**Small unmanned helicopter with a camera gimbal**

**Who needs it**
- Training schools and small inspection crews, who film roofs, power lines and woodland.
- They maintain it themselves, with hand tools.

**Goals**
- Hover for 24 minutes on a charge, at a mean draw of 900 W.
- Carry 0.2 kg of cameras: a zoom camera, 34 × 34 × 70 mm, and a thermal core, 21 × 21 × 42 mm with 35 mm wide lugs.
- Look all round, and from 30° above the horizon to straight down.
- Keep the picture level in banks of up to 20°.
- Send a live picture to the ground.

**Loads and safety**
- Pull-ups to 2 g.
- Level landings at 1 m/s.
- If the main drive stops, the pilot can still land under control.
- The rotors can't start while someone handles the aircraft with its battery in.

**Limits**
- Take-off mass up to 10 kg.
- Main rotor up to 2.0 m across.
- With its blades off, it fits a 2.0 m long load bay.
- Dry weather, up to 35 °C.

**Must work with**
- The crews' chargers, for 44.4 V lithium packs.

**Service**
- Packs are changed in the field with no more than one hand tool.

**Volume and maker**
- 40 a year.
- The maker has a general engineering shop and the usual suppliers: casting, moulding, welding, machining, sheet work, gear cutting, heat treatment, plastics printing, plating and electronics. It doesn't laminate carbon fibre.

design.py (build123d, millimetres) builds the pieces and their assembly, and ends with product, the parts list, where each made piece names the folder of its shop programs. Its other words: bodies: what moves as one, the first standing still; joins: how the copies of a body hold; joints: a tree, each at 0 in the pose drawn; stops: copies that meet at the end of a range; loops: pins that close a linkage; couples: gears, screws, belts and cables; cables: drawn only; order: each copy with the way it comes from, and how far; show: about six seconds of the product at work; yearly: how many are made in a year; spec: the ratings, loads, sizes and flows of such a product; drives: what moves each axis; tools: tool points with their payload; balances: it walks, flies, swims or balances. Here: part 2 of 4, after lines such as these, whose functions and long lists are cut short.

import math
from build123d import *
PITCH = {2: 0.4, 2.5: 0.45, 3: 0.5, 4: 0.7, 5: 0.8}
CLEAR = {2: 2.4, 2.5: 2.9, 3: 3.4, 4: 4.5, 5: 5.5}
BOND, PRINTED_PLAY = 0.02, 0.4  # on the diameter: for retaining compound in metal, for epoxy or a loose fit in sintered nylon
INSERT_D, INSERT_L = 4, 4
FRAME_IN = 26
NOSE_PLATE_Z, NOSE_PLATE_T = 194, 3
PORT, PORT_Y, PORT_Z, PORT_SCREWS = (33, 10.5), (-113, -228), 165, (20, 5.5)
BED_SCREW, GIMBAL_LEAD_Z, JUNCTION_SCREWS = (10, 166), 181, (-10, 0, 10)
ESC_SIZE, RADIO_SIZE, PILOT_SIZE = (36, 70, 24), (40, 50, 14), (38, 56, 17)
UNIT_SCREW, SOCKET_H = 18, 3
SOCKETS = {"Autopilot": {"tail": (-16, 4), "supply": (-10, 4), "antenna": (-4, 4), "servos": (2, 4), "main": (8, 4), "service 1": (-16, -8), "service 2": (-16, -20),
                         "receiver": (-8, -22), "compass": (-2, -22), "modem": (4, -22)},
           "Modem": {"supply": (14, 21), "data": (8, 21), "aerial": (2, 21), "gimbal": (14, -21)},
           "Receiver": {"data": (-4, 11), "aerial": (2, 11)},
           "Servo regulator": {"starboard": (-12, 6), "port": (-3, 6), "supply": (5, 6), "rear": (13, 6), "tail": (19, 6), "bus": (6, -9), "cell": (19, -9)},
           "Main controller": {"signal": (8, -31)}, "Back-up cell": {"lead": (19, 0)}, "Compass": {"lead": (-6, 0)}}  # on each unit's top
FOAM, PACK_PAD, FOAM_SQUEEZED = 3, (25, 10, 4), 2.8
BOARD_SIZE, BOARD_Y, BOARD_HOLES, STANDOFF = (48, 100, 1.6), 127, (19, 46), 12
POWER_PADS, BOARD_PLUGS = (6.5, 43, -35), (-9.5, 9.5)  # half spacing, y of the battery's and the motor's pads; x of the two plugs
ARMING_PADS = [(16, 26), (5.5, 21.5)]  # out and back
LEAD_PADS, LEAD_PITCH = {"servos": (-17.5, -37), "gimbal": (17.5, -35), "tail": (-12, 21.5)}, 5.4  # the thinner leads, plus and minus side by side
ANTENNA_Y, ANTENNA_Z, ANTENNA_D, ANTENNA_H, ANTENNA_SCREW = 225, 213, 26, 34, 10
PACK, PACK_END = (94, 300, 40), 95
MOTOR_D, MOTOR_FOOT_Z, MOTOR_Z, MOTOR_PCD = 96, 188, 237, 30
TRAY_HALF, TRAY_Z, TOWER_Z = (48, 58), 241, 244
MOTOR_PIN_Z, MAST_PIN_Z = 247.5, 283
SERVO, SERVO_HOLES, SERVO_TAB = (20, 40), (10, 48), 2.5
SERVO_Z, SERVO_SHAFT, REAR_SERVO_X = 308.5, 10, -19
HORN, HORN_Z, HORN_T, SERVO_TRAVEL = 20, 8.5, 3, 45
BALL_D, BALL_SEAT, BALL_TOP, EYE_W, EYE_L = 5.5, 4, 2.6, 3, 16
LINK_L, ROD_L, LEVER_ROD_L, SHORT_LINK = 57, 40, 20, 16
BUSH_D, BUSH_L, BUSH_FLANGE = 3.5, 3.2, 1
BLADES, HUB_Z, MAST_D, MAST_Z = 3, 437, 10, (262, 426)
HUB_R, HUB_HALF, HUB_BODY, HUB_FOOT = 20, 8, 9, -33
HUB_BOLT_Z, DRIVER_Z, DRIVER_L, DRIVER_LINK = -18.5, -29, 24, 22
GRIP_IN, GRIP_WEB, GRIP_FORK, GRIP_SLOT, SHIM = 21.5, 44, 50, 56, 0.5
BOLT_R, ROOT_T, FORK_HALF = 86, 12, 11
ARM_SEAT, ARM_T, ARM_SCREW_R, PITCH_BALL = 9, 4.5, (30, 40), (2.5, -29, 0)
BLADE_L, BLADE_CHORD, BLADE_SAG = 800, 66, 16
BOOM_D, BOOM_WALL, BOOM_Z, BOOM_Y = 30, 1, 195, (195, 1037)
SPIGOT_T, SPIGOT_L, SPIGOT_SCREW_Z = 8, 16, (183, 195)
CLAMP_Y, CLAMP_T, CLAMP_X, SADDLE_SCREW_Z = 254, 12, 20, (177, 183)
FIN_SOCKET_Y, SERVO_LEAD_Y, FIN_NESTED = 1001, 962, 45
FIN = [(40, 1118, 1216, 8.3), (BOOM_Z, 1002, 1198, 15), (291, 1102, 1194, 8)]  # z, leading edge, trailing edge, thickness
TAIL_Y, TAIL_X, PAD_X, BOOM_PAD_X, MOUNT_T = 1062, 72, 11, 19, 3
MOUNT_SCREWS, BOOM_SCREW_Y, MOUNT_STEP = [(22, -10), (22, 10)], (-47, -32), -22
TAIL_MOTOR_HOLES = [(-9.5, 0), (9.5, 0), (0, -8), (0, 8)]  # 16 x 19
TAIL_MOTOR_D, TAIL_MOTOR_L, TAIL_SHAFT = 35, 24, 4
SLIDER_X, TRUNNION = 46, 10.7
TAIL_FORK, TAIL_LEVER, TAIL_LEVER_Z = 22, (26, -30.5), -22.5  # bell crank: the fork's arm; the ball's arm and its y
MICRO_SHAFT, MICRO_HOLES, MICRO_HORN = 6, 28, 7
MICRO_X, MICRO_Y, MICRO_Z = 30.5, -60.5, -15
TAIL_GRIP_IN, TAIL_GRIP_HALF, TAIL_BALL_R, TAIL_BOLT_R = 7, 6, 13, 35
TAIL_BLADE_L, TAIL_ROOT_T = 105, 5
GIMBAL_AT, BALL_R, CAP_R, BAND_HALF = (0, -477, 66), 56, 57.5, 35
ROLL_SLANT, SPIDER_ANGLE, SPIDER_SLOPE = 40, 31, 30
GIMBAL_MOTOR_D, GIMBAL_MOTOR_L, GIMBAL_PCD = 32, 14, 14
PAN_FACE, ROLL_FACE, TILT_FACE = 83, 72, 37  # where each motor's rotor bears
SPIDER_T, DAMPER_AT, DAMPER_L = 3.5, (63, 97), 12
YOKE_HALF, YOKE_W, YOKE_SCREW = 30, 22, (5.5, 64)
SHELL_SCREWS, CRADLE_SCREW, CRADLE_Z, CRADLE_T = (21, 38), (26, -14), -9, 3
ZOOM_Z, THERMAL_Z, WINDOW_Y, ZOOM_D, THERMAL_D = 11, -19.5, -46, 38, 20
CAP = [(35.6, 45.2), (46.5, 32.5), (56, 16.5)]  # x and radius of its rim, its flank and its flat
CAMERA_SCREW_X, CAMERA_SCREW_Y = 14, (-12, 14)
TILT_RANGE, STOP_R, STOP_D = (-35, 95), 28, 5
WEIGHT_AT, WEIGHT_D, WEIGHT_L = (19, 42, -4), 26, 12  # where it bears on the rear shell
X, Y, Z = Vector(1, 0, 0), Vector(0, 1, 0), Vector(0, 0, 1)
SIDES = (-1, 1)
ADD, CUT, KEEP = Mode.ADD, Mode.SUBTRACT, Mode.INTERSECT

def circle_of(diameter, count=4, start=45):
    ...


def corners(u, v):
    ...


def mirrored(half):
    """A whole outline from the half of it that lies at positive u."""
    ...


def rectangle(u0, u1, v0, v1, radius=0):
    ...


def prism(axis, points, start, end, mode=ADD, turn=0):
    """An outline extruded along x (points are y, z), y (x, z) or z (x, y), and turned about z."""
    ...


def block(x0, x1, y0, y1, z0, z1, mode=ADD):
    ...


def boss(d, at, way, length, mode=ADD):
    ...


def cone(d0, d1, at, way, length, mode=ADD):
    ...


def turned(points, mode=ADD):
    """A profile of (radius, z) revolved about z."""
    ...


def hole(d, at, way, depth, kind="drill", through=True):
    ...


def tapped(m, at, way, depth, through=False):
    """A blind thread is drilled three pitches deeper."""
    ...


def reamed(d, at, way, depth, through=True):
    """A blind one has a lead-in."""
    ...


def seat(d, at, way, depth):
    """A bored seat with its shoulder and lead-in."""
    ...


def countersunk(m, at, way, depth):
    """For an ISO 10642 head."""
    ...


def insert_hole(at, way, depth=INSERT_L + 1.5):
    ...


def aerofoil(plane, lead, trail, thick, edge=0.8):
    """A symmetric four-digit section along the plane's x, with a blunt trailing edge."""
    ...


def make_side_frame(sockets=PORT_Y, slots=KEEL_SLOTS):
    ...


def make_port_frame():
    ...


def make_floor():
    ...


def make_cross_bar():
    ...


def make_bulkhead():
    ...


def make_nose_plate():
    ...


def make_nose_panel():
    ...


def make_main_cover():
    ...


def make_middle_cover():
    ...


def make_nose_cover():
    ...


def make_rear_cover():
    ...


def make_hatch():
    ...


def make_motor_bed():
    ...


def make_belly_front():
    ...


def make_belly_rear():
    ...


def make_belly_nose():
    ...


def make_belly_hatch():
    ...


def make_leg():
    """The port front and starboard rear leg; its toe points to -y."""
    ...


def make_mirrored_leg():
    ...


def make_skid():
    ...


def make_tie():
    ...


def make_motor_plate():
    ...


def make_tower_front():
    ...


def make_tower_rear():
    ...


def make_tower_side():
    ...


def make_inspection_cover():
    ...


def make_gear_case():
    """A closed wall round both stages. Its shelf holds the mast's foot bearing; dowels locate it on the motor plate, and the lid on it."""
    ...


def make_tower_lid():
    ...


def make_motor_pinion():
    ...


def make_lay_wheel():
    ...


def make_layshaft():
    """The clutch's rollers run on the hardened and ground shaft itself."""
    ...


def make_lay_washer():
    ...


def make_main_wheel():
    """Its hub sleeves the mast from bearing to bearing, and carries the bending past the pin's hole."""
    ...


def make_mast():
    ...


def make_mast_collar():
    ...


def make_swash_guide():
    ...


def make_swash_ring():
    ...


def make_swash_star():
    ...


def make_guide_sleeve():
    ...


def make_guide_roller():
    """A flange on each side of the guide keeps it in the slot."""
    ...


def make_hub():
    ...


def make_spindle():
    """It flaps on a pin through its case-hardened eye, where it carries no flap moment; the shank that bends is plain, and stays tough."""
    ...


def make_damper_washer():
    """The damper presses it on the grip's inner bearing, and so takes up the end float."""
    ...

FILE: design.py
def shim(bore, outside):
    with BuildSketch() as ring:
        Circle(outside / 2)
        Circle(bore / 2, mode=CUT)
    extrude(ring.sketch, amount=SHIM)


def make_thrust_spacer():
    with BuildPart() as part:
        shim(8.2, 10.2)
    return part.part


def make_grip():
    tip = BOLT_R + 9
    with BuildPart() as part:
        prism("z", [(GRIP_FORK, -10), (GRIP_SLOT + 8, -10), (tip, -8, 7), (tip, 8, 7), (GRIP_SLOT + 8, 10), (GRIP_FORK, 10)], -FORK_HALF, FORK_HALF)
        boss(19.6, (GRIP_IN, 0, 0), X, GRIP_FORK - GRIP_IN)
        block(GRIP_IN, GRIP_FORK, -ARM_SEAT, -11, -10, 10, CUT)
        prism("y", [(GRIP_SLOT, -ROOT_T / 2, 5.5), (tip + 1, -ROOT_T / 2), (tip + 1, ROOT_T / 2), (GRIP_SLOT, ROOT_T / 2, 5.5)], -11, 11, CUT)
        hole(9, (GRIP_IN, 0, 0), X, GRIP_WEB - GRIP_IN)
        seat(14 + BOND, (GRIP_IN, 0, 0), X, 4)
        hole(11, (GRIP_IN, 0, 0), X, 4.6, "flat", False)
        hole(14 + BOND, (tip, 0, 0), -X, tip - GRIP_WEB, "seat", False)
        hole(11, (tip, 0, 0), -X, tip - GRIP_WEB + 0.6, "flat", False)
        hole(5.1, (BOLT_R, 0, FORK_HALF), -Z, 2 * FORK_HALF)
        for r in ARM_SCREW_R:
            tapped(2.5, (r, -ARM_SEAT, 0), Y, ARM_SEAT, True)
    return part.part


def make_pitch_arm():
    face, side = PITCH_BALL[0] + BALL_SEAT, PITCH_BALL[1]
    back = -ARM_SEAT - ARM_T - 2
    with BuildPart() as part:
        prism("z", [(GRIP_FORK - 3, -ARM_SEAT), (GRIP_IN + 1, -ARM_SEAT, 4), (face + 5, side + 3, 4), (face, side + 3), (face, side - 3), (face + 9, side - 3, 4),
                    (GRIP_IN + 4, back, 4), (GRIP_FORK - 3, back, 3)], -3.5, 3.5)
        tapped(2, (face, side, 0), X, 6.2)
        for r in ARM_SCREW_R:
            hole(CLEAR[2.5], (r, back, 0), Y, ARM_T + 2)
            hole(4.8, (r, back, 0), Y, 2.5, "flat", False)
    return part.part


DRIVER_FACE = BUSH_L / 2


def make_driver_arm():
    inner = HUB_BODY + 0.1
    outer = inner + EYE_W
    with BuildPart() as part:
        prism("z", [(-3.5, -inner), (-3.5, -outer, 1), (11, -outer, 4), (18, -DRIVER_FACE - 4.5, 4), (DRIVER_L + 3, -DRIVER_FACE - 4.5, 1),
                    (DRIVER_L + 3, -DRIVER_FACE), (16.5, -DRIVER_FACE, 3), (10, -inner, 4)], -3, 3)
        reamed(BUSH_D, (0, -outer, 0), Y, EYE_W)
        tapped(2, (DRIVER_L, -DRIVER_FACE, 0), -Y, 4.5, True)
    return part.part


def make_pivot_bush():
    radius = BUSH_D / 2 - 0.02
    with BuildPart() as part:
        turned([(1.05, 0), (radius - 0.2, 0), (radius, 0.2), (radius, BUSH_L), (2.7, BUSH_L), (2.7, BUSH_L + BUSH_FLANGE), (1.05, BUSH_L + BUSH_FLANGE)])
    return part.part


# ---------------------------------------------------------------- tail

def make_boom():
    length = BOOM_Y[1] - BOOM_Y[0]
    with BuildPart() as part:
        boss(BOOM_D, (0, 0, 0), Y, length)
        boss(BOOM_D - 2 * BOOM_WALL, (0, 0, 0), Y, length, CUT)
        hole(CLEAR[3], (0, SPIGOT_L / 2, -BOOM_D / 2), Z, 3)
        hole(5, (BOOM_D / 2, SERVO_LEAD_Y - BOOM_Y[0], 0), -X, 3)
        for y in BOOM_SCREW_Y:
            hole(3.1, (BOOM_D / 2, TAIL_Y + y - BOOM_Y[0], 0), -X, 3)
    return part.part


def make_boom_nut():
    """A nut plate inside the boom's end: its two screws clock and hold the fin and the tail mount."""
    radius, (fore, aft) = BOOM_D / 2 - BOOM_WALL - BOND / 2, BOOM_SCREW_Y
    with BuildPart() as part:
        boss(2 * radius, (0, fore - 7, 0), Y, aft - fore + 14)
        block(7.5, radius, fore - 7, aft + 7, -6, 6, KEEP)
        for y in BOOM_SCREW_Y:
            tapped(3, (7.5, y, 0), X, radius - 7.5, True)
    return part.part


def make_boom_spigot():
    bore = BOOM_D - 2 * BOOM_WALL - 0.4
    with BuildPart() as part:
        block(-FRAME_IN, FRAME_IN, -SPIGOT_T, 0, -BOOM_D / 2 - 1, 11)
        with BuildSketch(Plane.XZ):
            Circle(bore / 2)
            with Locations((0, 11)):
                Rectangle(bore, 10, align=(Align.CENTER, Align.MIN), mode=CUT)
        extrude(amount=SPIGOT_L, dir=Y)
        boss(15, (0, -SPIGOT_T, 0), Y, SPIGOT_T + SPIGOT_L, CUT)
        tapped(3, (0, SPIGOT_L / 2, -bore / 2), Z, bore / 2 - 6, True)
        for side in SIDES:
            for z in SPIGOT_SCREW_Z:
                tapped(3, (side * FRAME_IN, -SPIGOT_T / 2, z - BOOM_Z), -side * X, 7.5)
    return part.part


def make_boom_saddle():
    with BuildPart() as part:
        block(-FRAME_IN, FRAME_IN, -CLAMP_T / 2, CLAMP_T / 2, -22, -0.5)
        boss(BOOM_D, (0, -CLAMP_T / 2, 0), Y, CLAMP_T, CUT)
        for side in SIDES:
            tapped(3, (side * CLAMP_X, 0, -0.5), -Z, 7)
            for z in SADDLE_SCREW_Z:
                tapped(3, (side * FRAME_IN, 0, z - BOOM_Z), -side * X, 7.5)
    return part.part


def make_boom_cap():
    with BuildPart() as part:
        prism("y", mirrored([(FRAME_IN - 0.3, 0.5), (FRAME_IN - 0.3, 19, 1)]), -CLAMP_T / 2, CLAMP_T / 2)
        boss(BOOM_D, (0, -CLAMP_T / 2, 0), Y, CLAMP_T, CUT)
        for side in SIDES:
            hole(CLEAR[3], (side * CLAMP_X, 0, 19), -Z, 18.5)
            hole(6, (side * CLAMP_X, 0, 19), -Z, 4, "flat", False)
    return part.part


def fin_section(z, wall=0):
    """The fin's aerofoil at that height, or the room inside it."""
    (z0, *a), (z1, *b) = FIN[:2] if z <= BOOM_Z else FIN[1:]
    lead, trail, thick = [u + (v - u) * (z - z0) / (z1 - z0) for u, v in zip(a, b)]
    plane = Plane(origin=(0, 0, z), x_dir=Y, z_dir=Z)
    return aerofoil(plane, lead + 3 * wall, trail - wall * (trail - lead) / 6, thick - 2 * wall - 0.4, 1.6 - wall / 2)


def make_fin():
    low, high, wall = FIN[0][0], FIN[2][0], 1.2
    with BuildPart() as part:
        loft([fin_section(z) for z in (low, BOOM_Z, high)], ruled=True)
        with BuildSketch(Plane(origin=(0, FIN_SOCKET_Y, BOOM_Z), x_dir=Y, z_dir=X)):
            with BuildLine():
                Polyline((128, 0), (0, 0), (0, 16.6), (1.5, 18), (35, 18))
                Spline((35, 18), (85, 12.5), (128, 0), tangents=((1, 0), (1, -0.4)))
            make_face()
        revolve(axis=Axis((0, 0, BOOM_Z), Y))
        step = TAIL_Y + MOUNT_STEP - PRINTED_PLAY
        prism("x", rectangle(FIN_SOCKET_Y + 6, step, BOOM_Z - 9, BOOM_Z + 9, 3), 2, BOOM_PAD_X)  # the two seats of the tail mount
        prism("x", rectangle(step, TAIL_Y + 27, BOOM_Z - 14, BOOM_Z + 14, 3), 2, PAD_X)
        block(PAD_X, BOOM_PAD_X, step, TAIL_Y + 28, BOOM_Z - 19, BOOM_Z + 19, CUT)
        for start, end, way in ((low + 2, BOOM_Z - 21, -1), (high - 2, BOOM_Z + 21, 1)):
            loft([fin_section(z, wall) for z in (start, end)], ruled=True, mode=CUT)
            mouth = fin_section(start, wall).center()
            prism("z", rectangle(-1.6, 1.6, mouth.Y - 14, mouth.Y + 2, 1.5), *sorted((start - way, start + 4 * way)), CUT)  # powder outlet
        socket, bore = (-PRINTED_PLAY / 2, FIN_SOCKET_Y, BOOM_Z), BOOM_D + PRINTED_PLAY  # the screws draw the boom against its port side
        boss(bore, socket, Y, BOOM_Y[1] - FIN_SOCKET_Y, CUT)
        cone(bore + 1.2, bore, socket, Y, 1, CUT)
        boss(16, (0, BOOM_Y[1], BOOM_Z), Y, 18, CUT)
        boss(6, (0, TAIL_Y - 10, BOOM_Z), (0.2, 1, 0), 66, CUT)  # the motor's lead
        for y in BOOM_SCREW_Y:
            boss(CLEAR[3], (BOOM_PAD_X, TAIL_Y + y, BOOM_Z), -X, 6, CUT)
        for y, z in MOUNT_SCREWS:
            insert_hole((PAD_X, TAIL_Y + y, BOOM_Z + z), -X, INSERT_L + 0.8)
    with BuildPart() as fin:  # turned as it stands in the printer, across the bed
        add(part.part.rotate(Axis.Z, -FIN_NESTED))
    return fin.part


MOUNT_X = PAD_X + MOUNT_T
MICRO_HORN_Z = MICRO_Z - TAIL_LEVER_Z


def make_tail_mount():
    fore, outer = MICRO_Y - 18, BOOM_PAD_X + MOUNT_T
    with BuildPart() as part:
        prism("x", [(MOUNT_STEP, MICRO_Z), (27, MICRO_Z, 4), (27, -MICRO_Z, 4), (MOUNT_STEP, -MICRO_Z)], PAD_X, MOUNT_X)
        block(PAD_X, outer, MOUNT_STEP, MOUNT_STEP + MOUNT_T, MICRO_Z, -MICRO_Z)
        prism("x", [(fore, MICRO_Z), (MOUNT_STEP, MICRO_Z), (MOUNT_STEP, -MICRO_Z), (-40, -MICRO_Z, 8), (fore, MICRO_Z + 8, 4)], BOOM_PAD_X, outer)
        block(outer, SLIDER_X + 3, -TAIL_FORK - 3, -TAIL_FORK + 3, -TRUNNION, TRUNNION)  # post of the bell crank
        block(outer, MICRO_X + 9, fore, MICRO_Y + 18, MICRO_Z, MICRO_Z + 3)
        prism("z", rectangle(MICRO_X - 6.2, MICRO_X + 6.2, MICRO_Y - 11.7, MICRO_Y + 11.7, 1.7), MICRO_Z, MICRO_Z + 3, CUT)
        hole(8, (PAD_X, 0, 0), X, MOUNT_T)
        for y, z in TAIL_MOTOR_HOLES:
            countersunk(3, (PAD_X, y, z), X, MOUNT_T)
        for at in [*[(PAD_X, y, z) for y, z in MOUNT_SCREWS], *[(BOOM_PAD_X, y, 0) for y in BOOM_SCREW_Y]]:
            hole(CLEAR[3], at, X, MOUNT_T)
        for side in SIDES:
            tapped(2, (MICRO_X, MICRO_Y + side * MICRO_HOLES / 2, MICRO_Z), Z, 3, True)
            tapped(2, (SLIDER_X, -TAIL_FORK, side * TRUNNION), -side * Z, 5)
    return part.part


def make_tail_lever():
    """A bell crank, pivoted above and below the shaft; its fork pushes the slider ring on both sides, so that the slider can't cock."""
    (arm, ball_y), half = TAIL_LEVER, 3.5
    inner, outer, tip = TRUNNION + 0.1, TRUNNION + 0.1 + EYE_W, 3
    with BuildPart() as part:
        prism("x", [(ball_y - 3, outer, 3), (tip, outer), (tip, inner), (ball_y + 3, inner, 1.6), (ball_y + 3, -inner, 1.6), (tip, -inner), (tip, -outer),
                    (ball_y + 3, -outer, 1.6), (ball_y + 3, TAIL_LEVER_Z), (ball_y - 3, TAIL_LEVER_Z)], -half, half)
        block(-arm - 3, 0, ball_y - 3, ball_y + 3, TAIL_LEVER_Z, TAIL_LEVER_Z + 4)
        block(-BUSH_D / 2, BUSH_D / 2, -2.2, tip, -outer, outer, CUT)
        tapped(2, (-arm, ball_y, TAIL_LEVER_Z), Z, 4, True)
        for side in SIDES:
            reamed(BUSH_D, (0, -TAIL_FORK, side * outer), -side * Z, EYE_W)
    return part.part


TAIL_WEB = TAIL_GRIP_IN + 8
TAIL_STUB = TAIL_WEB + 4 + SHIM + 4  # thrust bearing, shim, radial bearing
TAIL_BALL_Y = TAIL_GRIP_HALF + BALL_SEAT
SLIDER_PIN_Z = TAIL_X - SHORT_LINK - SLIDER_X


def make_tail_hub():
    half = [(5, 5.5), (4.5, 6), (2.7, 6), (2.7, TAIL_GRIP_IN), (1.99, TAIL_GRIP_IN), (1.99, TAIL_STUB - 0.2), (1.8, TAIL_STUB), (0, TAIL_STUB)]
    with BuildPart() as part:
        turned([*[(r, -z) for r, z in reversed(half)], *half])
        reamed(TAIL_SHAFT, (-5, 0, 0), X, 10)
        tapped(3, (0, 5, 0), -Y, 3.8, True)
        for side in SIDES:
            tapped(2.5, (0, 0, side * TAIL_STUB), -side * Z, 7)
    return part.part


def make_tail_grip():
    half, tip, gap = TAIL_GRIP_HALF, TAIL_BOLT_R + 5, TAIL_ROOT_T / 2
    with BuildPart() as part:
        prism("x", rectangle(-half, half, -half, half, 2.5), TAIL_GRIP_IN, tip)
        prism("y", [(TAIL_STUB + 3.5, -gap, 1.6), (tip + 1, -gap), (tip + 1, gap), (TAIL_STUB + 3.5, gap, 1.6)], -half, half, CUT)
        hole(6.5, (TAIL_GRIP_IN, 0, 0), X, TAIL_WEB - TAIL_GRIP_IN)
        seat(9 + BOND, (TAIL_GRIP_IN, 0, 0), X, 4)
        hole(9 + BOND, (tip, 0, 0), -X, tip - TAIL_WEB, "seat", False)
        hole(3.1, (TAIL_BOLT_R, 0, half), -Z, 2 * half)
        tapped(2, (TAIL_BALL_R, half, 0), -Y, half, True)
    return part.part


def make_tail_spacer():
    with BuildPart() as part:
        shim(4.1, 5.6)
    return part.part


def make_tail_slider():
    face, r = TAIL_BALL_Y - BUSH_L / 2, TAIL_BALL_R
    half = [(r + 2.5, face - 5, 0), (r + 2.5, face, 0), (r - 2.5, face, 0), (0, 5, 6)]
    with BuildPart() as part:
        prism("z", [*half, *[(-u, -v, radius) for u, v, radius in half]], SLIDER_PIN_Z - 2.2, SLIDER_PIN_Z + 2.2)
        turned([(0, -2.5), (3 - BOND / 2, -2.5), (3 - BOND / 2, 2.5), (4, 2.5), (4, SLIDER_PIN_Z), (0, SLIDER_PIN_Z)])
        reamed(TAIL_SHAFT, (0, 0, SLIDER_PIN_Z + 2.2), -Z, SLIDER_PIN_Z + 4.7)
        for side in SIDES:
            tapped(2, (side * r, side * face, SLIDER_PIN_Z), -side * Y, 8, True)
    return part.part


def make_slider_ring():
    with BuildPart() as part:
        prism("z", mirrored([(4, -8, 6), (TRUNNION, -3), (TRUNNION, 3), (4, 8, 6)]), -3.3, 2.5)
        seat(13 + BOND, (0, 0, 2.5), -Z, 5)
        hole(11, (0, 0, 2.5), -Z, 5.8)
        for side in SIDES:
            tapped(2, (side * TRUNNION, 0, 0), -side * X, TRUNNION - 6.3, True)
    return part.part


# ---------------------------------------------------------------- gimbal

SPIDER_TOP = NOSE_PLATE_Z - GIMBAL_AT[2]
SPIDER_ANGLES = [SPIDER_ANGLE + 90 * k for k in range(4)]
DAMPER_UP = Vector(math.sin(math.radians(SPIDER_SLOPE)), 0, math.cos(math.radians(SPIDER_SLOPE)))
DAMPER_OUT = Y.cross(DAMPER_UP)
DAMPER_TOP = Vector(DAMPER_AT[0], 0, DAMPER_AT[1])
DAMPER_FOOT = DAMPER_TOP - DAMPER_UP * DAMPER_L
ROLL_AXIS = Z.rotate(Axis.X, -ROLL_SLANT)


def on_slope(start, out, up=0):
    point = start + DAMPER_OUT * out + DAMPER_UP * up
    return point.X, point.Z


def spider_arms(side_view, plan, screw):
    with BuildPart() as arm:
        prism("y", side_view, -10, 10)
        prism("z", plan, 60, SPIDER_TOP + 1, KEEP)
        boss(CLEAR[3], screw - DAMPER_UP * 5, DAMPER_UP, 10, CUT)
    for angle in SPIDER_ANGLES:
        add(arm.part.rotate(Axis.Z, angle))


def make_upper_spider():
    slope = math.tan(math.radians(SPIDER_SLOPE))
    knee = DAMPER_AT[0] - (SPIDER_TOP - SPIDER_T - DAMPER_AT[1]) / slope
    with BuildPart() as part:
        spider_arms([(0, SPIDER_TOP), (0, SPIDER_TOP - SPIDER_T), (knee, SPIDER_TOP - SPIDER_T, 8), on_slope(DAMPER_TOP, 8), on_slope(DAMPER_TOP, 8, SPIDER_T),
                     (knee + 1, SPIDER_TOP, 10)], [(0, -8.5), (DAMPER_AT[0] + 7, -6, 5), (DAMPER_AT[0] + 7, 6, 5), (0, 8.5)], DAMPER_TOP)
        boss(24, (0, 0, SPIDER_TOP), -Z, SPIDER_T + 0.5)
        boss(3.1, (0, 10, SPIDER_TOP), Z, 2.5)  # clocking peg
        boss(CLEAR[5], (0, 0, SPIDER_TOP), -Z, 5, CUT)
        with BuildSketch(Plane.XY.offset(SPIDER_TOP - SPIDER_T - 0.5)):  # pocket of the nut
            Circle(7)
            RegularPolygon((8 + PRINTED_PLAY) / 2, 6, major_radius=False, mode=CUT)
        extrude(amount=-3)
    return part.part


def motor_screws(origin, way, depth, head):
    """Four counterbored M2.5 holes on a gimbal motor's pattern; the motor lies behind origin, the heads sit depth along way."""
    plane = Plane(origin=origin, z_dir=way, x_dir=X if abs(Vector(way).X) < 0.5 else Y)
    for at in circle_of(GIMBAL_PCD):
        boss(CLEAR[2.5], plane.from_local_coords(at), way, depth, CUT)
        boss(5, plane.from_local_coords(at + Z * depth), way, head, CUT)


def make_lower_spider():
    base = PAN_FACE + GIMBAL_MOTOR_L
    with BuildPart() as part:
        spider_arms([(10, base + 5), (10, PAN_FACE + 4), (30, PAN_FACE + 5.5, 20), (*on_slope(DAMPER_FOOT, -11, -SPIDER_T), 20), on_slope(DAMPER_FOOT, 14, -SPIDER_T),
                     on_slope(DAMPER_FOOT, 14), (*on_slope(DAMPER_FOOT, -12), 20), (31, PAN_FACE + 10, 12), (21, base + 5)],
                    [(0, -7), (DAMPER_AT[0] + 6, -5.5, 5), (DAMPER_AT[0] + 6, 5.5, 5), (0, 7)], DAMPER_FOOT)
        turned([(0, PAN_FACE + 3), (18.5, PAN_FACE + 3), (18.5, base + 5), (17.5, base + 6), (0, base + 6)])
        boss(GIMBAL_MOTOR_D + 1, (0, 0, base), -Z, GIMBAL_MOTOR_L, CUT)
        boss(6.9 + PRINTED_PLAY, (0, 0, base), Z, 6, CUT)  # the slip ring
        boss(3, (0, -13, base), Z, 6, CUT)
        motor_screws(Z * base, Z, 3, 4)
    return part.part


def make_pan_arm():
    base = ROLL_FACE + GIMBAL_MOTOR_L
    with BuildPart() as part:
        boss(36, ROLL_AXIS * (ROLL_FACE + 1.5), ROLL_AXIS, GIMBAL_MOTOR_L + 3.5)
        chamfer(part.edges().filter_by(GeomType.CIRCLE), 1)
        turned([(0, PAN_FACE - 12), (16.5, PAN_FACE - 12), (17.5, PAN_FACE - 11), (17.5, PAN_FACE), (0, PAN_FACE)])
        prism("x", [(0, PAN_FACE - 11.5), (34, PAN_FACE - 11.5), (42, PAN_FACE - 16), (52, PAN_FACE - 9.5), (41, PAN_FACE - 0.5, 8), (0, PAN_FACE - 0.5)], -11, 11)
        boss(GIMBAL_MOTOR_D + 1, ROLL_AXIS * base, -ROLL_AXIS, GIMBAL_MOTOR_L + 2, CUT)
        boss(7, ROLL_AXIS * base, ROLL_AXIS, 8, CUT)
        boss(3, ROLL_AXIS * base + X * 13, ROLL_AXIS, 8, CUT)
        boss(8, (0, 0, PAN_FACE), -Z, 10, CUT)
        boss(5, (0, 0, PAN_FACE - 7), (0, 50, 3), 52, CUT)  # cable way
        motor_screws(Z * PAN_FACE, -Z, 5, 8)
        motor_screws(ROLL_AXIS * base, ROLL_AXIS, 3, 6)
    return part.part


def make_yoke():
    under, top = CAP_R + 2, ROLL_FACE - 3
    with BuildPart() as part:
        prism("x", rectangle(-YOKE_W / 2, YOKE_W / 2, under, top, 2), -YOKE_HALF, YOKE_HALF)
        turned([(0, under), (17, under), (18, under + 1), (18, ROLL_FACE - 1), (17, ROLL_FACE), (0, ROLL_FACE)])
        boss(8, (0, 0, ROLL_FACE), -Z, 11, CUT)
        boss(4, (-YOKE_HALF, 0, YOKE_SCREW[1]), X, 2 * YOKE_HALF, CUT)  # cable way
        motor_screws(Z * ROLL_FACE, -Z, 5, 8)
        for x, y in corners(YOKE_HALF, YOKE_SCREW[0]):
            insert_hole((x, y, YOKE_SCREW[1]), X * (-x / abs(x)))
    return part.part


STOP_GAP = math.degrees(2 * math.asin(STOP_D / (2 * STOP_R)))


def on_stop_circle(x, angle):
    """A point about the tilt axis, at that angle from straight down."""
    return Vector(x, 0, -STOP_R).rotate(Axis.X, angle)


def cap_dome(wall=0):
    (rim, _), _, (flat, _) = CAP
    flank = [(x, r - 1.3 * wall) for x, r in CAP]
    with BuildSketch() as half:
        with BuildLine():
            ThreePointArc(*flank)
            Polyline(flank[-1], (flat, 0), (rim, 0), flank[0])
        make_face()
    revolve(half.sketch, Axis.X)


def make_side_cap():
    rim, base, top = CAP[0][0], TILT_FACE + GIMBAL_MOTOR_L, ROLL_FACE - 3
    with BuildPart() as part:
        cap_dome()
        with BuildPart() as arm:
            prism("y", [(rim, 30), (rim, 48), (YOKE_HALF, 54), (YOKE_HALF, top), (41, top, 9), (46.5, 28)], -YOKE_W / 2, YOKE_W / 2)
            fillet([e for e in arm.edges() if abs(abs(e.center().Y) - YOKE_W / 2) < 0.01 and e.center().X > 33 and e.center().Z > 49 and e.center().X + e.center().Z > 90], 2)
        add(arm.part)
        with BuildPart() as room:
            cap_dome(1.6)
            block(rim - 1, base, -60, 60, -60, 60, KEEP)
            for side in SIDES:  # the tilt stops
                boss(STOP_D, on_stop_circle(rim + 0.6, side * ((TILT_RANGE[1] - TILT_RANGE[0]) / 2 + STOP_GAP)), X, base - rim, CUT)
        add(room.part, mode=CUT)
        motor_screws(X * base, X, 3, 3)
        boss(2 * CAP[2][1] - 3, X * CAP[2][0], -X, 0.4, CUT)
        for side in SIDES:
            boss(CLEAR[3], (YOKE_HALF, side * YOKE_SCREW[0], YOKE_SCREW[1]), X, 4, CUT)
            boss(6.2, (YOKE_HALF + 4, side * YOKE_SCREW[0], YOKE_SCREW[1]), X, 12, CUT)
        prism("y", [(YOKE_HALF - 1, YOKE_SCREW[1] + 2), (YOKE_HALF - 1, YOKE_SCREW[1] - 2), (37.5, YOKE_SCREW[1] - 3, 4), (38, 36), (42, 33), (40, YOKE_SCREW[1] + 1, 7)],
              -1.6, 1.6, CUT)  # cable way
        prism("y", [(base - 4, -3), (base + 3.6, -3), (base + 3.6, 14), (base - 4, 27)], -1.6, 1.6, CUT)
    return part.part


def make_stub_axle():
    base = TILT_FACE + GIMBAL_MOTOR_L
    with BuildPart() as part:
        turned([(3, TILT_FACE - 5), (4.7, TILT_FACE - 5), (4.99, TILT_FACE - 4.7), (4.99, TILT_FACE), (6.3, TILT_FACE), (6.3, TILT_FACE + 5), (10, TILT_FACE + 5), (10, base), (3, base)])
        for at in circle_of(GIMBAL_PCD):
            tapped(2.5, at + Z * base, -Z, 6)
    return part.part


SHELL_WALL, CHEEK = 1.8, BAND_HALF - 3


def ball_room(half):
    with BuildPart() as room:
        Sphere(BALL_R - SHELL_WALL, rotation=(0, 90, 0))
        block(-half, half, -60, 60, -60, 60, KEEP)
    return room.part


def make_rear_shell():
    with BuildPart() as part:
        Sphere(BALL_R, rotation=(0, 90, 0))
        block(-BAND_HALF, BAND_HALF, -60, 60, -60, 60, KEEP)
        with BuildPart() as room:
            add(ball_room(CHEEK))
            for x, z in corners(*SHELL_SCREWS):
                boss(8, (x, 0, z), Y, 50, CUT)
            boss(12, WEIGHT_AT, Y, 20, CUT)  # seat of the balance weight
        add(room.part, mode=CUT)
        block(-CHEEK, CHEEK, -60, 0, -60, 60, CUT)
        for x, z in corners(*SHELL_SCREWS):
            insert_hole((x, 0, z), Y)
        insert_hole(WEIGHT_AT, Y, INSERT_L + 2.5)
        for dimple in (Vector(-19, 39, 35), Vector(0, 25, 50), Vector(19, 39, 35)):
            boss(4, dimple.normalized() * BALL_R, -dimple, 0.8, CUT)
        for side in SIDES:
            boss(STOP_D, on_stop_circle(side * CHEEK, -ROLL_SLANT - sum(TILT_RANGE) / 2), side * X, 8)  # peg of the tilt stops
            boss(26, (side * (CHEEK - 1), 0, 0), side * X, TILT_FACE - CHEEK + 1)
            x, y = CRADLE_SCREW
            block(side * (x - 4), side * (CHEEK + 1), y - 4, y + 4, CRADLE_Z - 7, CRADLE_Z)
            insert_hole((side * x, y, CRADLE_Z), -Z)
        boss(19.3, (TILT_FACE, 0, 0), -X, 5, CUT)  # a 6800, set in epoxy
        boss(17, (TILT_FACE, 0, 0), -X, 7, CUT)
        boss(7, (-TILT_FACE, 0, 0), X, 7, CUT)
        motor_screws(-X * TILT_FACE, X, 3, 4)
    return part.part


def make_front_shell():
    with BuildPart() as part:
        Sphere(BALL_R, rotation=(0, 90, 0))
        with BuildPart() as nose:
            Sphere(BALL_R + 1.5, rotation=(0, 90, 0))
            prism("y", rectangle(-23, 23, -35, 42, 12), -60, -10, KEEP)
        add(nose.part)
        block(-CHEEK + 0.3, CHEEK - 0.3, -60, 0, -60, 60, KEEP)
        with BuildPart() as room:
            add(ball_room(BAND_HALF))
            for x, z in corners(*SHELL_SCREWS):
                boss(9, (x, 0, z), -Y, 50, CUT)
            for d, z in ((ZOOM_D + 4, ZOOM_Z), (THERMAL_D + 4, THERMAL_Z)):
                boss(d, (0, WINDOW_Y + 1.5, z), -Y, 15, CUT)
        add(room.part, mode=CUT)
        for d, z in ((ZOOM_D, ZOOM_Z), (THERMAL_D, THERMAL_Z)):
            boss(d + 0.4, (0, WINDOW_Y, z), -Y, 15, CUT)
            boss(d - 4, (0, WINDOW_Y + 3, z), -Y, 4, CUT)
        for x, z in corners(*SHELL_SCREWS):
            boss(CLEAR[3], (x, 0, z), -Y, 4, CUT)
            boss(6.2, (x, -4, z), -Y, 50, CUT)
        prism("y", rectangle(-4, 4, 36.5, 39.5, 1.2), -60, -41.5, CUT)  # recess over the zoom window
    return part.part


def make_balance_weight():
    """Brings the ball's centre of mass onto its tilt and roll axes."""
    r = WEIGHT_D / 2
    with BuildPart() as part:
        turned([(CLEAR[3] / 2, 0), (r, 0), (r, WEIGHT_L - 0.5), (r - 0.5, WEIGHT_L), (CLEAR[3] / 2, WEIGHT_L)])
    return part.part


def make_cradle():
    x, y = CRADLE_SCREW
    with BuildPart() as part:
        prism("z", mirrored([(x + 4.5, y - 8, 2), (x + 4.5, y + 5, 2), (20, y + 9, 3), (20, 26, 3)]), 0, CRADLE_T)
        for side in SIDES:
            boss(CLEAR[3], (side * x, y, 0), Z, CRADLE_T, CUT)
            for row in CAMERA_SCREW_Y:
                boss(3, (side * CAMERA_SCREW_X, row, 0), Z, CRADLE_T, CUT)
    return part.part


# ---------------------------------------------------------------- board and pads

def make_power_board():
    with BuildPart() as part:
        with BuildSketch():
            Rectangle(*BOARD_SIZE[:2])
            with Locations(*corners(*BOARD_HOLES)):
                Circle(1.6, mode=CUT)
            with Locations(*[(side * POWER_PADS[0], y) for y in POWER_PADS[1:] for side in SIDES], *ARMING_PADS):
                Circle(1.8, mode=CUT)
            with Locations(*LEAD_PADS.values()), GridLocations(LEAD_PITCH, 0, 2, 1):
                Circle(0.8, mode=CUT)
        extrude(amount=BOARD_SIZE[2])
    return part.part


def make_foam_pad():
    with BuildPart() as part:
        prism("z", rectangle(-PILOT_SIZE[0] / 2, PILOT_SIZE[0] / 2, -PILOT_SIZE[1] / 2, PILOT_SIZE[1] / 2, 2), 0, FOAM)
    return part.part


def make_pack_pad():
    w, l, thick = PACK_PAD
    with BuildPart() as part:
        prism("z", rectangle(-w / 2, w / 2, -l / 2, l / 2, 2), 0, thick)
    return part.part


# ---------------------------------------------------------------- bought: standard parts

HEADS = {"Cap screw": ("ISO4762", {2: (3.8, 2, 1.5), 2.5: (4.5, 2.5, 2), 3: (5.5, 3, 2.5), 4: (7, 4, 3), 5: (8.5, 5, 4)}),  # across, high, key
         "Button screw": ("ISO7380", {2.5: (4.7, 1.4, 1.5), 3: (5.7, 1.65, 2), 5: (9.5, 2.75, 3)}),
         "Countersunk screw": ("ISO10642", {3: (6.72, 0, 2), 4: (8.96, 0, 2.5)})}
NUTS = {3: (5.5, 2.4, 4), 4: (7, 3.2, 5), 5: (8, 4.7, 6.2)}
BEARINGS = {"697ZZ": (7, 10.4, 17, 5), "6800": (10, 12.9, 19, 5), "6900": (10, 13.8, 22, 6), "6804": (20, 23.8, 32, 7),
            "684": (4, 5.6, 9, 4), "686": (6, 8.2, 13, 5), "MR148": (8, 10.2, 14, 4)}  # bore, inner ring, outside, width


def key_socket(across, top, depth):
    with BuildSketch(Plane.XY.offset(top)) as sketch:
        RegularPolygon(across / 2, 6, major_radius=False)
    extrude(sketch.sketch, amount=-depth, mode=CUT)


def make_screw(kind, m, length):
    across, high, key = HEADS[kind][1][m]
    r = across / 2
    head = {"Cap screw": [(m / 2, 0), (r, 0), (r, 0.9 * high), (r - 0.1 * high, high)],
            "Button screw": [(m / 2, 0), (r, 0), (r, 0.15 * high), (0.85 * r, 0.55 * high), (0.48 * r, high)],
            "Countersunk screw": [(m / 2, m / 2 - r), (r, 0)]}[kind]
    with BuildPart() as part:
        turned([(0, -length), (0.38 * m, -length), (m / 2, 0.12 * m - length), *head, (0, high)])
        key_socket(key, high, 0.55 * high or 0.4 * m)
    return part.part


def make_tapping_screw():
    with BuildPart() as part:
        turned([(0, -9.5), (0.3, -9.5), (1.45, -7.2), (1.45, 0), (2.75, 0), (2.75, 1.4), (1.8, 2.4), (0, 2.4)])
        block(-1.4, 1.4, -0.35, 0.35, 1.2, 2.4, CUT)
        block(-0.35, 0.35, -1.4, 1.4, 1.2, 2.4, CUT)
    return part.part


def make_set_screw():
    with BuildPart() as part:
        turned([(0, -3), (1.15, -3), (1.5, -2.65), (1.5, 0), (0, 0)])
        key_socket(1.5, 0, 1.2)
    return part.part


def make_locknut(m):
    across, high, top = NUTS[m]
    with BuildPart() as part:
        with BuildSketch():
            RegularPolygon(across / 2, 6, major_radius=False)
        extrude(amount=high)
        cone(0.94 * across, 0.8 * across, (0, 0, high), Z, top - high)
        boss(m, (0, 0, 0), Z, top, CUT)
    return part.part


def make_ring(bore, outside, start, end):
    """Washers, inserts, rods, pins, bearing rings and panes."""
    with BuildPart() as part:
        turned(rectangle(bore / 2, outside / 2, start, end))
    return part.part


def make_dowel(d, length):
    with BuildPart() as part:
        boss(d, (0, 0, 0), Z, length)
        chamfer(part.edges().filter_by(GeomType.CIRCLE), d / 10)
    return part.part


def make_shaft_seal(bore, outside, width):
    """Its lip and its open side are at the top."""
    r, rim = bore / 2, outside / 2
    with BuildPart() as part:
        turned([(r + 0.5, 0), (rim, 0), (rim, width), (rim - 1.2, width), (rim - 1.2, 1.2), (r + 1.6, 1.2), (r + 1.6, width - 0.5), (r + 0.5, width - 0.5), (r, width - 1.2)])
    return part.part


def make_turnbuckle():
    with BuildPart() as part:
        turned([(r, z - ROD_L / 2) for z, r in mirrored([(ROD_L / 2, 0), (ROD_L / 2, 1.25), (10, 1.25), (3, 2)])])
        boss(1.5, (-2, 0, -ROD_L / 2), X, 4, CUT)
    return part.part


def make_grommet(bore, hole_d, wall):
    lip = hole_d / 2 + 0.8
    with BuildPart() as part:
        turned([(bore / 2, -wall - 1.2), (hole_d / 2, -wall - 1.2), (lip, -wall - 0.2), (hole_d / 2, -wall - 0.2), (hole_d / 2, 0), (lip, 0), (lip, 1), (bore / 2, 1)])
    return part.part


def make_standoff():
    with BuildPart() as part:
        with BuildSketch():
            RegularPolygon(2.75, 6, major_radius=False)
            Circle(1.5, mode=CUT)
        extrude(amount=STANDOFF)
    return part.part


def make_swash_ball():
    with BuildPart() as part:
        Sphere(8)
        block(-9, 9, -9, 9, -4.5, 4.5, KEEP)
        Cylinder(MAST_D / 2 + 0.02, 10, mode=CUT)
    return part.part


def make_swash_race():
    with BuildPart() as part:
        Cylinder(9.5, 6)
        Sphere(8.03, mode=CUT)
    return part.part


def make_link_ball():
    with BuildPart() as part:
        Sphere(BALL_D / 2)
        boss(3.2, (0, 0, -BALL_SEAT), Z, BALL_SEAT + BALL_TOP)
        boss(2.05, (0, 0, -BALL_SEAT), Z, 8, CUT)
        block(-3, 3, -3, 3, BALL_TOP, 4, CUT)
    return part.part


def eye(length):
    Cylinder(4, EYE_W)
    block(0, length, -2, 2, -EYE_W / 2, EYE_W / 2)
    Sphere(BALL_D / 2 + 0.03, mode=CUT)

def make_link_eye():
    with BuildPart() as part:
        eye(7)
        boss(4.4, (6.5, 0, 0), X, EYE_L - 6.5)
        boss(2.5, (7.5, 0, 0), X, EYE_L, CUT)
    return part.part


def make_hinged_link(length, pin):
    """A ball eye at one end, a plain eye along pin at the other."""
    with BuildPart() as part:
        eye(5)
        block(4, length, -EYE_W / 2, EYE_W / 2, -EYE_W / 2, EYE_W / 2)
        boss(6, X * length - pin * EYE_W / 2, pin, EYE_W)
        boss(BUSH_D + 0.02, X * length - pin * EYE_W, pin, 2 * EYE_W, CUT)
    return part.part


def make_damper():
    with BuildPart() as part:
        turned([(1.5, 0), (4, 0), (4, 1.5), (2.8, 4), (2.8, DAMPER_L - 4), (4, DAMPER_L - 1.5), (4, DAMPER_L), (1.5, DAMPER_L), (1.5, DAMPER_L + 16),
                (0, DAMPER_L + 16), (0, 5.5), (1.5, 5.5)])
    return part.part


# ---------------------------------------------------------------- bought: blades, motors, servos

def make_main_blade():
    """From its bolt outward along x, leading edge to -y; it sags under its own weight at rest."""
    def station(x, lead, trail, thick):
        return aerofoil(Plane(origin=(x, 0, -BLADE_SAG * (x / BLADE_L) ** 2), x_dir=Y, z_dir=X), lead, trail, thick)

    lead, trail = -19, BLADE_CHORD - 19
    with BuildPart() as part:
        loft([station(10, -16, 22, ROOT_T - 1), station(34, -18, 33, 10.5), station(70, lead, trail, 9.5),
              *[station(x, lead, trail, 8.5) for x in (270, 440, 610, BLADE_L - 30)], station(BLADE_L, lead + 10, trail, 6)], ruled=True)
        prism("z", [(-22, -12, 9), (16, -17, 6), (34, -8, 5), (34, 10, 5), (16, 23, 6), (-22, 12, 9)], -ROOT_T / 2, ROOT_T / 2)
        Cylinder(2.53, ROOT_T, mode=CUT)
    return part.part


def make_tail_blade():
    def station(x, lead, trail, thick):
        return aerofoil(Plane(origin=(x, 0, 0), x_dir=-Y, z_dir=-X), lead, trail, thick, 0.5)

    with BuildPart() as part:
        loft([station(5, -6, 8, 4.2), station(28, -9, 21, 4), station(TAIL_BLADE_L - 15, -9, 21, 3.4), station(TAIL_BLADE_L, -6, -1, 1)], ruled=True)
        Cylinder(7.5, TAIL_ROOT_T)
        Cylinder(1.53, TAIL_ROOT_T, mode=CUT)
    return part.part


MOTOR_L = MOTOR_Z - MOTOR_FOOT_Z


def make_main_stator():
    with BuildPart() as part:
        turned([(3.05, 8 - MOTOR_L), (42, 8 - MOTOR_L), (42, -8), (30, -8), (30, 0), (7.99, 0), (7.99, 2), (3.05, 2)])
        with PolarLocations(37, 24):  # coil heads
            Box(10, 6.5, 13, align=(Align.CENTER, Align.CENTER, Align.MAX))
        boss(90, (0, 0, -2), Z, 2.5, CUT)
        boss(60, (0, 0, -2), Z, 2)
        boss(15.98, (0, 0, 0), Z, 1)
        boss(6.1, (0, 0, -3), Z, 5, CUT)
        for at in circle_of(MOTOR_PCD):
            boss(4, at, -Z, 7, CUT)
    return part.part


def make_main_rotor_can():
    r, top = MOTOR_D / 2, TOWER_Z + 15 - MOTOR_Z
    with BuildPart() as part:
        turned([(0, -MOTOR_L), (r - 1, -MOTOR_L), (r, 1 - MOTOR_L), (r, 4 - MOTOR_L), (r - 0.5, 4.5 - MOTOR_L), (r, 5 - MOTOR_L),
                (r, -12), (r - 0.5, -11.5), (r, -11), (r, -8), (r - 1, -7), (42.6, -7), (42.6, 4 - MOTOR_L), (8, 4 - MOTOR_L), (8, 7.9 - MOTOR_L), (3, 7.9 - MOTOR_L), (3, top - 0.4), (2.6, top), (0, top)])
        for at in circle_of(56, 6):
            boss(18, at - Z * MOTOR_L, Z, 4, CUT)
        boss(2, (-3, 0, MOTOR_PIN_Z - MOTOR_Z), X, 6, CUT)
    return part.part


def make_tail_stator():
    with BuildPart() as part:
        turned([(2.05, 0), (TAIL_MOTOR_D / 2 - 1, 0), (TAIL_MOTOR_D / 2 - 1, 4), (TAIL_MOTOR_D / 2 - 3, 4), (TAIL_MOTOR_D / 2 - 3, TAIL_MOTOR_L - 2.1), (2.05, TAIL_MOTOR_L - 2.1)])
        for u, v in TAIL_MOTOR_HOLES:
            boss(3, (u, v, 0), Z, 6, CUT)
    return part.part


def make_tail_rotor_can():
    r, end = TAIL_MOTOR_D / 2, TAIL_X + 5 - MOUNT_X
    with BuildPart() as part:
        turned([(0, 0.5), (2, 0.5), (2, TAIL_MOTOR_L - 2), (r - 2.6, TAIL_MOTOR_L - 2), (r - 2.6, 4.5), (r, 4.5), (r, TAIL_MOTOR_L - 1), (r - 1, TAIL_MOTOR_L),
                (TAIL_SHAFT / 2 - 0.015, TAIL_MOTOR_L), (TAIL_SHAFT / 2 - 0.015, end - 0.3), (1.7, end), (0, end)])
        block(-2, 2, -1.6, -3, end - 8, end - 2, CUT)  # flat for the set screw
    return part.part


def make_gimbal_stator():
    r = GIMBAL_MOTOR_D / 2
    with BuildPart() as part:
        turned([(4.55, 4.1), (13, 4.1), (13, 11), (r, 11), (r, GIMBAL_MOTOR_L), (4.55, GIMBAL_MOTOR_L)])
        for at in circle_of(GIMBAL_PCD):
            boss(2.5, at + Z * GIMBAL_MOTOR_L, -Z, 5, CUT)
    return part.part


def make_gimbal_rotor():
    r = GIMBAL_MOTOR_D / 2
    with BuildPart() as part:
        turned([(3.5, 0), (r, 0), (r, 10.7), (13.4, 10.7), (13.4, 4), (4.5, 4), (4.5, GIMBAL_MOTOR_L - 0.5), (3.5, GIMBAL_MOTOR_L - 0.5)])
        for at in circle_of(GIMBAL_PCD):
            boss(2.5, at, Z, 4, CUT)
    return part.part


def make_slip_ring():
    with BuildPart() as part:
        turned([(1.55, 4.1), (3.2, 4.1), (3.2, GIMBAL_MOTOR_L), (3.45, GIMBAL_MOTOR_L), (3.45, GIMBAL_MOTOR_L + 6), (0, GIMBAL_MOTOR_L + 6), (0, 12), (1.55, 12)])
    return part.part


def make_slip_ring_rotor():
    with BuildPart() as part:
        turned([(0, 1), (3.46, 1), (3.46, 4), (1.5, 4), (1.5, 11.9), (0, 11.9)])
    return part.part


def make_servo():
    w, h = SERVO[0] / 2 - 0.05, SERVO[1] / 2
    with BuildPart() as part:
        prism("z", rectangle(-w, w, -h, h, 2), -24, 6.5)
        prism("z", rectangle(-w + 0.5, w - 0.5, -h - 7.5, h + 7.5, 2), -SERVO_TAB, 0)
        boss(13, (0, SERVO_SHAFT, 6.5), Z, 1.5)
        boss(6.05, (0, SERVO_SHAFT, 8), -Z, 6, CUT)
        for u, v in corners(SERVO_HOLES[0] / 2, SERVO_HOLES[1] / 2):
            boss(CLEAR[3], (u, v, 0), -Z, SERVO_TAB, CUT)
        for u, v in corners(w - 2.4, h - 2.4):  # case screws
            boss(3.4, (u, v, -24), Z, 2, CUT)
            boss(2.8, (u, v, -23.4), Z, 1.5)
        for z in (-20, -6):  # seams of the case
            prism("z", rectangle(-w - 1, w + 1, -h - 1, h + 1), z, z + 0.4, CUT)
            prism("z", rectangle(0.3 - w, w - 0.3, 0.3 - h, h - 0.3, 1.7), z, z + 0.4)
    return part.part


def make_micro_servo():
    with BuildPart() as part:
        prism("z", rectangle(-6, 6, -11.5, 11.5, 1.7), -22, 3.5)
        prism("z", rectangle(-5.5, 5.5, -16.5, 16.5, 1.5), 0, 2)
        boss(4.55, (0, MICRO_SHAFT, 3.5), -Z, 4, CUT)
        for side in SIDES:
            boss(2.2, (0, side * MICRO_HOLES / 2, 0), Z, 2, CUT)
    return part.part


def make_spline(d, m, start, end):
    with BuildPart() as part:
        turned([(0, start), (d / 2, start), (d / 2, end), (m / 2, end), (m / 2, end - 6), (0, end - 6)])
    return part.part


def make_horn():
    with BuildPart() as part:
        prism("z", [(-5, -5, 4.5), (HORN + 3, -2.8, 2.5), (HORN + 3, 2.8, 2.5), (-5, 5, 4.5)], HORN_Z, HORN_Z + HORN_T)
        boss(6, (0, 0, HORN_Z), Z, 2, CUT)
        boss(3.2, (0, 0, HORN_Z), Z, HORN_T, CUT)
        boss(2, (HORN, 0, HORN_Z), Z, HORN_T, CUT)
    return part.part


def make_micro_horn():
    with BuildPart() as part:
        prism("z", [(-4, -4, 3.5), (MICRO_HORN + 2.5, -2.5, 2), (MICRO_HORN + 2.5, 2.5, 2), (-4, 4, 3.5)], MICRO_HORN_Z - 2.5, MICRO_HORN_Z)
        boss(4.5, (0, 0, MICRO_HORN_Z - 1), -Z, 1.5, CUT)
        boss(2.2, (0, 0, MICRO_HORN_Z), -Z, 1, CUT)
        boss(2, (MICRO_HORN, 0, MICRO_HORN_Z), -Z, 2.5, CUT)
    return part.part


# ---------------------------------------------------------------- bought: electrics

def make_box(size, sockets=(), screws=(), ribs=0):
    """A closed unit standing on z = 0, with M3 threads in its base; on top are cooling ribs, and a keyed, latched socket with its plug for each lead."""
    w, l, h = size
    with BuildPart() as part:
        prism("z", rectangle(-w / 2, w / 2, -l / 2, l / 2, 2), 0, h)
        for y in screws:
            boss(3, (0, y, 0), Z, 6, CUT)
        for k in range(ribs):
            x = (k - (ribs - 1) / 2) * w / (ribs + 1)
            block(x - 1.2, x + 1.2, 8 - l / 2, l / 2 - 8, h - 4, h, CUT)
        for x, y in sockets:
            prism("z", [(x - 2.5, y - 2), (x + 2.5, y - 2), (x + 2.5, y + 1), (x + 1.5, y + 2), (x - 2.5, y + 2)], h, h + SOCKET_H)
            block(x - 1, x + 1, y - 2.8, y - 2, h + 1, h + SOCKET_H)
    return part.part


def make_pack():
    """Two packs side by side in one sleeve, each with a charging socket in its rear end."""
    with BuildPart() as part:
        Box(*PACK, align=(Align.CENTER, Align.CENTER, Align.MIN))
        fillet(part.edges(), 3)
        for side in SIDES:
            block(side * 25, side * 35, PACK[1] / 2 - 6, PACK[1] / 2 + 1, 18, 26, CUT)
    return part.part


SHROUD_H, PLUG_L, POLE_PITCH = 6, 16, 13


def socket_body(height):
    prism("z", rectangle(-23, 23, -8.5, 8.5, 2), 0, 1.5)
    prism("z", rectangle(-16.2, 16.2, -5, 5, 1.5), -10, height)
    for u, v in corners(*PORT_SCREWS):
        boss(2.2, (u, v, 0), Z, 1.5, CUT)


def make_service_socket():
    with BuildPart() as part:
        socket_body(4.5)
        prism("z", rectangle(-15, 15, -3.8, 3.8, 1), 0, 4.5, CUT)
        with GridLocations(3.25, 0, 8, 1):
            Cylinder(0.7, 4, align=(Align.CENTER, Align.CENTER, Align.MIN))
    return part.part


def keyed(u, v):
    """An outline with one pointed end, so that it mates one way round only."""
    return [(-u, -v, 1), (u - 3, -v), (u, 3 - v), (u, v - 3), (u - 3, v), (-u, v, 1)]


def poles(start, length, mode):
    for side in SIDES:
        boss(4.5, (side * POLE_PITCH / 2, 0, start), Z, length, mode)


def make_power_socket(live):
    """A live socket has sleeves deep in its insulator; the other has pins in a keyed recess. Both have a ridge on each side for the plug's latches."""
    with BuildPart() as part:
        socket_body(SHROUD_H)
        prism("x", mirrored([(5.6, SHROUD_H - 2), (5.6, SHROUD_H - 1.5), (5, SHROUD_H)]), -5, 5)
        if live:
            poles(-7, SHROUD_H + 7, CUT)
        else:
            prism("z", keyed(15, 3.8), 0, SHROUD_H, CUT)
            poles(0, SHROUD_H - 0.5, ADD)
    return part.part


def latches(top):
    """Two sprung arms that hook under the socket's ridges, and let go when their tails are pinched."""
    hook = SHROUD_H - 2.05
    block(-4, 4, -6, 6, SHROUD_H + 5, SHROUD_H + 6.2)
    for side in SIDES:
        prism("x", [(side * y, z) for y, z in ((5.7, 2), (6.7, 2), (6.7, top), (5.7, top), (5.7, hook), (5.1, hook))], -4, 4)


def make_battery_plug():
    with BuildPart() as part:
        prism("z", keyed(14.9, 3.7), 0, PLUG_L)
        poles(0, SHROUD_H, CUT)
        latches(PLUG_L)
    return part.part


def make_arming_plug():
    top = SHROUD_H + 22
    with BuildPart() as part:
        prism("y", mirrored([(14, SHROUD_H), (10, top - 7, 8), (14, top, 2)]), -3.7, 3.7)
        poles(-6, SHROUD_H + 6, ADD)
        latches(top - 8)
    return part.part


def make_junction():
    with BuildPart() as part:
        block(-13, 13, -4, 3, -2.05, -8)
        for x in JUNCTION_SCREWS:
            boss(2, (x, 0, -2.05), -Z, 5, CUT)
    return part.part


def make_warning_label():
    with BuildPart() as part:
        prism("z", rectangle(-22, 22, -12, 12, 2), 0, 0.3)
    return part.part


def make_antenna():
    r = ANTENNA_D / 2
    with BuildPart() as part:
        turned([(0, 0), (r, 0), (r, ANTENNA_H, 1.5), (0, ANTENNA_H)])
        for side in SIDES:
            boss(2.5, (side * ANTENNA_SCREW, 0, 0), Z, 5, CUT)
    return part.part


def make_zoom_camera():
    base = CRADLE_Z + CRADLE_T
    with BuildPart() as part:
        prism("y", rectangle(-17, 17, base, base + 34, 1.5), -35, 26)
        boss(29, (0, -35, ZOOM_Z), -Y, 8.5)
        cone(25, 14, (0, -43.5, ZOOM_Z), Y, 3, CUT)
        for y in CAMERA_SCREW_Y:
            for side in SIDES:
                boss(2.5, (side * CAMERA_SCREW_X, y, base), Z, 6.5, CUT)
    return part.part


def make_thermal_camera():
    row = CAMERA_SCREW_Y[0]
    with BuildPart() as part:
        block(-10.5, 10.5, -28, -2, CRADLE_Z - 21, CRADLE_Z)
        block(-17.5, 17.5, row - 4, row + 4, CRADLE_Z - 2, CRADLE_Z)
        boss(17, (0, -28, THERMAL_Z), -Y, 15.5)
        for side in SIDES:
            boss(2.7, (side * CAMERA_SCREW_X, row, CRADLE_Z), -Z, 2, CUT)
    return part.part


def make_gimbal_controller():
    row = CAMERA_SCREW_Y[1]
    with BuildPart() as part:
        block(-17.5, 17.5, row - 13, row + 12, CRADLE_Z - 2, CRADLE_Z)
        block(-10.5, 10.5, row - 12, row + 11, CRADLE_Z - 8, CRADLE_Z - 2)
        for side in SIDES:
            boss(2.7, (side * CAMERA_SCREW_X, row, CRADLE_Z), -Z, 2, CUT)
    return part.part


# ---------------------------------------------------------------- the list of pieces

PIECES, MAKERS, UNIT_HEIGHTS = {}, {}, {}
BLACK, DARK, GREY, BRIGHT, RED = "#161618 anodised", "#28282b plastic", "#38383b plastic", "aluminium", "#b3122b anodised"
AL, AL_HARD, GEAR_STEEL = "aluminium 6061-T6", "aluminium 7075-T6", "case-hardening steel 16MnCr5"


def made(name, maker, material, finish, **more):
    MAKERS[name] = maker
    PIECES[name] = dict(folder=name.lower().replace(" ", "_"), material=material, finish=finish, **more)


def bought(name, maker, what, *sizes, **more):
    MAKERS[name] = lambda: maker(*sizes)
    PIECES[name] = dict(bought=what, **more)
    return name


def boxed(name, what, size, grams, cooled=False, **more):
    """An electric unit; a cooled one has ribs, and is screwed to the floor."""
    screws, UNIT_HEIGHTS[name] = (-UNIT_SCREW, UNIT_SCREW) * cooled, size[2]
    threads = {"threads": [thread(3, (0, y, 0), Z, 6) for y in screws]} if cooled else {}
    bought(name, make_box, what, size, list(SOCKETS.get(name, {}).values()), screws, 6 * cooled, grams=grams, **threads, **(more or CASE))


def thread(m, at, way, depth, male=False):
    return {"male": male, "d": m, "pitch": PITCH[m], "from": list(Vector(at)), "to": list(Vector(at) + Vector(way) * depth)}


made("Side frame", make_side_frame, AL, BLACK)
made("Port frame", make_port_frame, AL, BLACK)
made("Floor", make_floor, AL, BLACK)
made("Cross bar", make_cross_bar, AL, BLACK)
made("Bulkhead", make_bulkhead, AL, BLACK)
made("Nose plate", make_nose_plate, AL, BLACK)
made("Nose panel", make_nose_panel, "PA12", "#202023 plastic")
made("Main cover", make_main_cover, "PA12", DARK)
made("Middle cover", make_middle_cover, "PA12", DARK)
made("Nose cover", make_nose_cover, "PA12", DARK)
made("Rear cover", make_rear_cover, "PA12", DARK)
made("Hatch", make_hatch, AL, BLACK)
made("Motor bed", make_motor_bed, "PA12", DARK)
made("Belly front", make_belly_front, "PA12", GREY)
made("Belly rear", make_belly_rear, "PA12", GREY)
made("Belly nose", make_belly_nose, "PA12", DARK)
made("Belly hatch", make_belly_hatch, "PA12", DARK)
made("Leg", make_leg, "PA12", GREY)
made("Mirrored leg", make_mirrored_leg, "PA12", GREY)
made("Skid", make_skid, AL, BLACK)
made("Tie", make_tie, AL, BLACK)
made("Motor plate", make_motor_plate, AL, BLACK)
made("Tower front", make_tower_front, AL, BLACK)
made("Tower rear", make_tower_rear, AL, BLACK)
made("Tower side", make_tower_side, AL, BLACK)
made("Inspection cover", make_inspection_cover, AL, BLACK)
made("Gear case", make_gear_case, AL, BLACK)
made("Tower lid", make_tower_lid, AL, BLACK)
made("Motor pinion", make_motor_pinion, GEAR_STEEL, "steel")
made("Lay wheel", make_lay_wheel, GEAR_STEEL, "steel")
made("Layshaft", make_layshaft, GEAR_STEEL, "steel")
made("Lay washer", make_lay_washer, "phosphor bronze", "bronze")
made("Main wheel", make_main_wheel, GEAR_STEEL, "steel")
made("Mast", make_mast, "hardened shaft steel", "steel")
made("Mast collar", make_mast_collar, "acetal (POM)", "#3a3a3c plastic")
made("Swash guide", make_swash_guide, AL, BLACK)
made("Swash ring", make_swash_ring, AL_HARD, BRIGHT)
made("Swash star", make_swash_star, AL_HARD, RED)
made("Guide sleeve", make_guide_sleeve, "stainless steel 304", "steel")
made("Guide roller", make_guide_roller, "brass C360", "brass")
made("Hub", make_hub, AL_HARD, BRIGHT)
made("Spindle", make_spindle, GEAR_STEEL, "blackened steel")
made("Damper washer", make_damper_washer, "phosphor bronze", "bronze")
made("Thrust spacer", make_thrust_spacer, "stainless steel 304", "steel")
made("Grip", make_grip, AL_HARD, BRIGHT)
made("Pitch arm", make_pitch_arm, AL_HARD, RED)
made("Driver arm", make_driver_arm, AL_HARD, RED)
made("Pivot bush", make_pivot_bush, "brass C360", "brass")
made("Boom", make_boom, AL, BLACK)
made("Boom spigot", make_boom_spigot, AL, BLACK)
made("Boom saddle", make_boom_saddle, AL, BLACK)
made("Boom cap", make_boom_cap, AL, BLACK)
made("Boom nut", make_boom_nut, AL_HARD, BRIGHT)
made("Fin", make_fin, "PA12", GREY)
made("Tail mount", make_tail_mount, AL, BLACK)
made("Tail lever", make_tail_lever, AL_HARD, BRIGHT)
made("Tail hub", make_tail_hub, "stainless steel 303", "steel")
made("Tail grip", make_tail_grip, AL_HARD, BLACK)
made("Tail spacer", make_tail_spacer, "stainless steel 304", "steel")
made("Tail slider", make_tail_slider, "phosphor bronze", "bronze")
made("Slider ring", make_slider_ring, AL, BRIGHT)
made("Upper spider", make_upper_spider, "PA12", GREY)
made("Lower spider", make_lower_spider, "PA12", GREY)
made("Pan arm", make_pan_arm, "PA12", GREY)
made("Yoke", make_yoke, "PA12", GREY)
made("Side cap", make_side_cap, "PA12", GREY)
made("Stub axle", make_stub_axle, AL, BRIGHT)
made("Rear shell", make_rear_shell, "PA12", GREY)
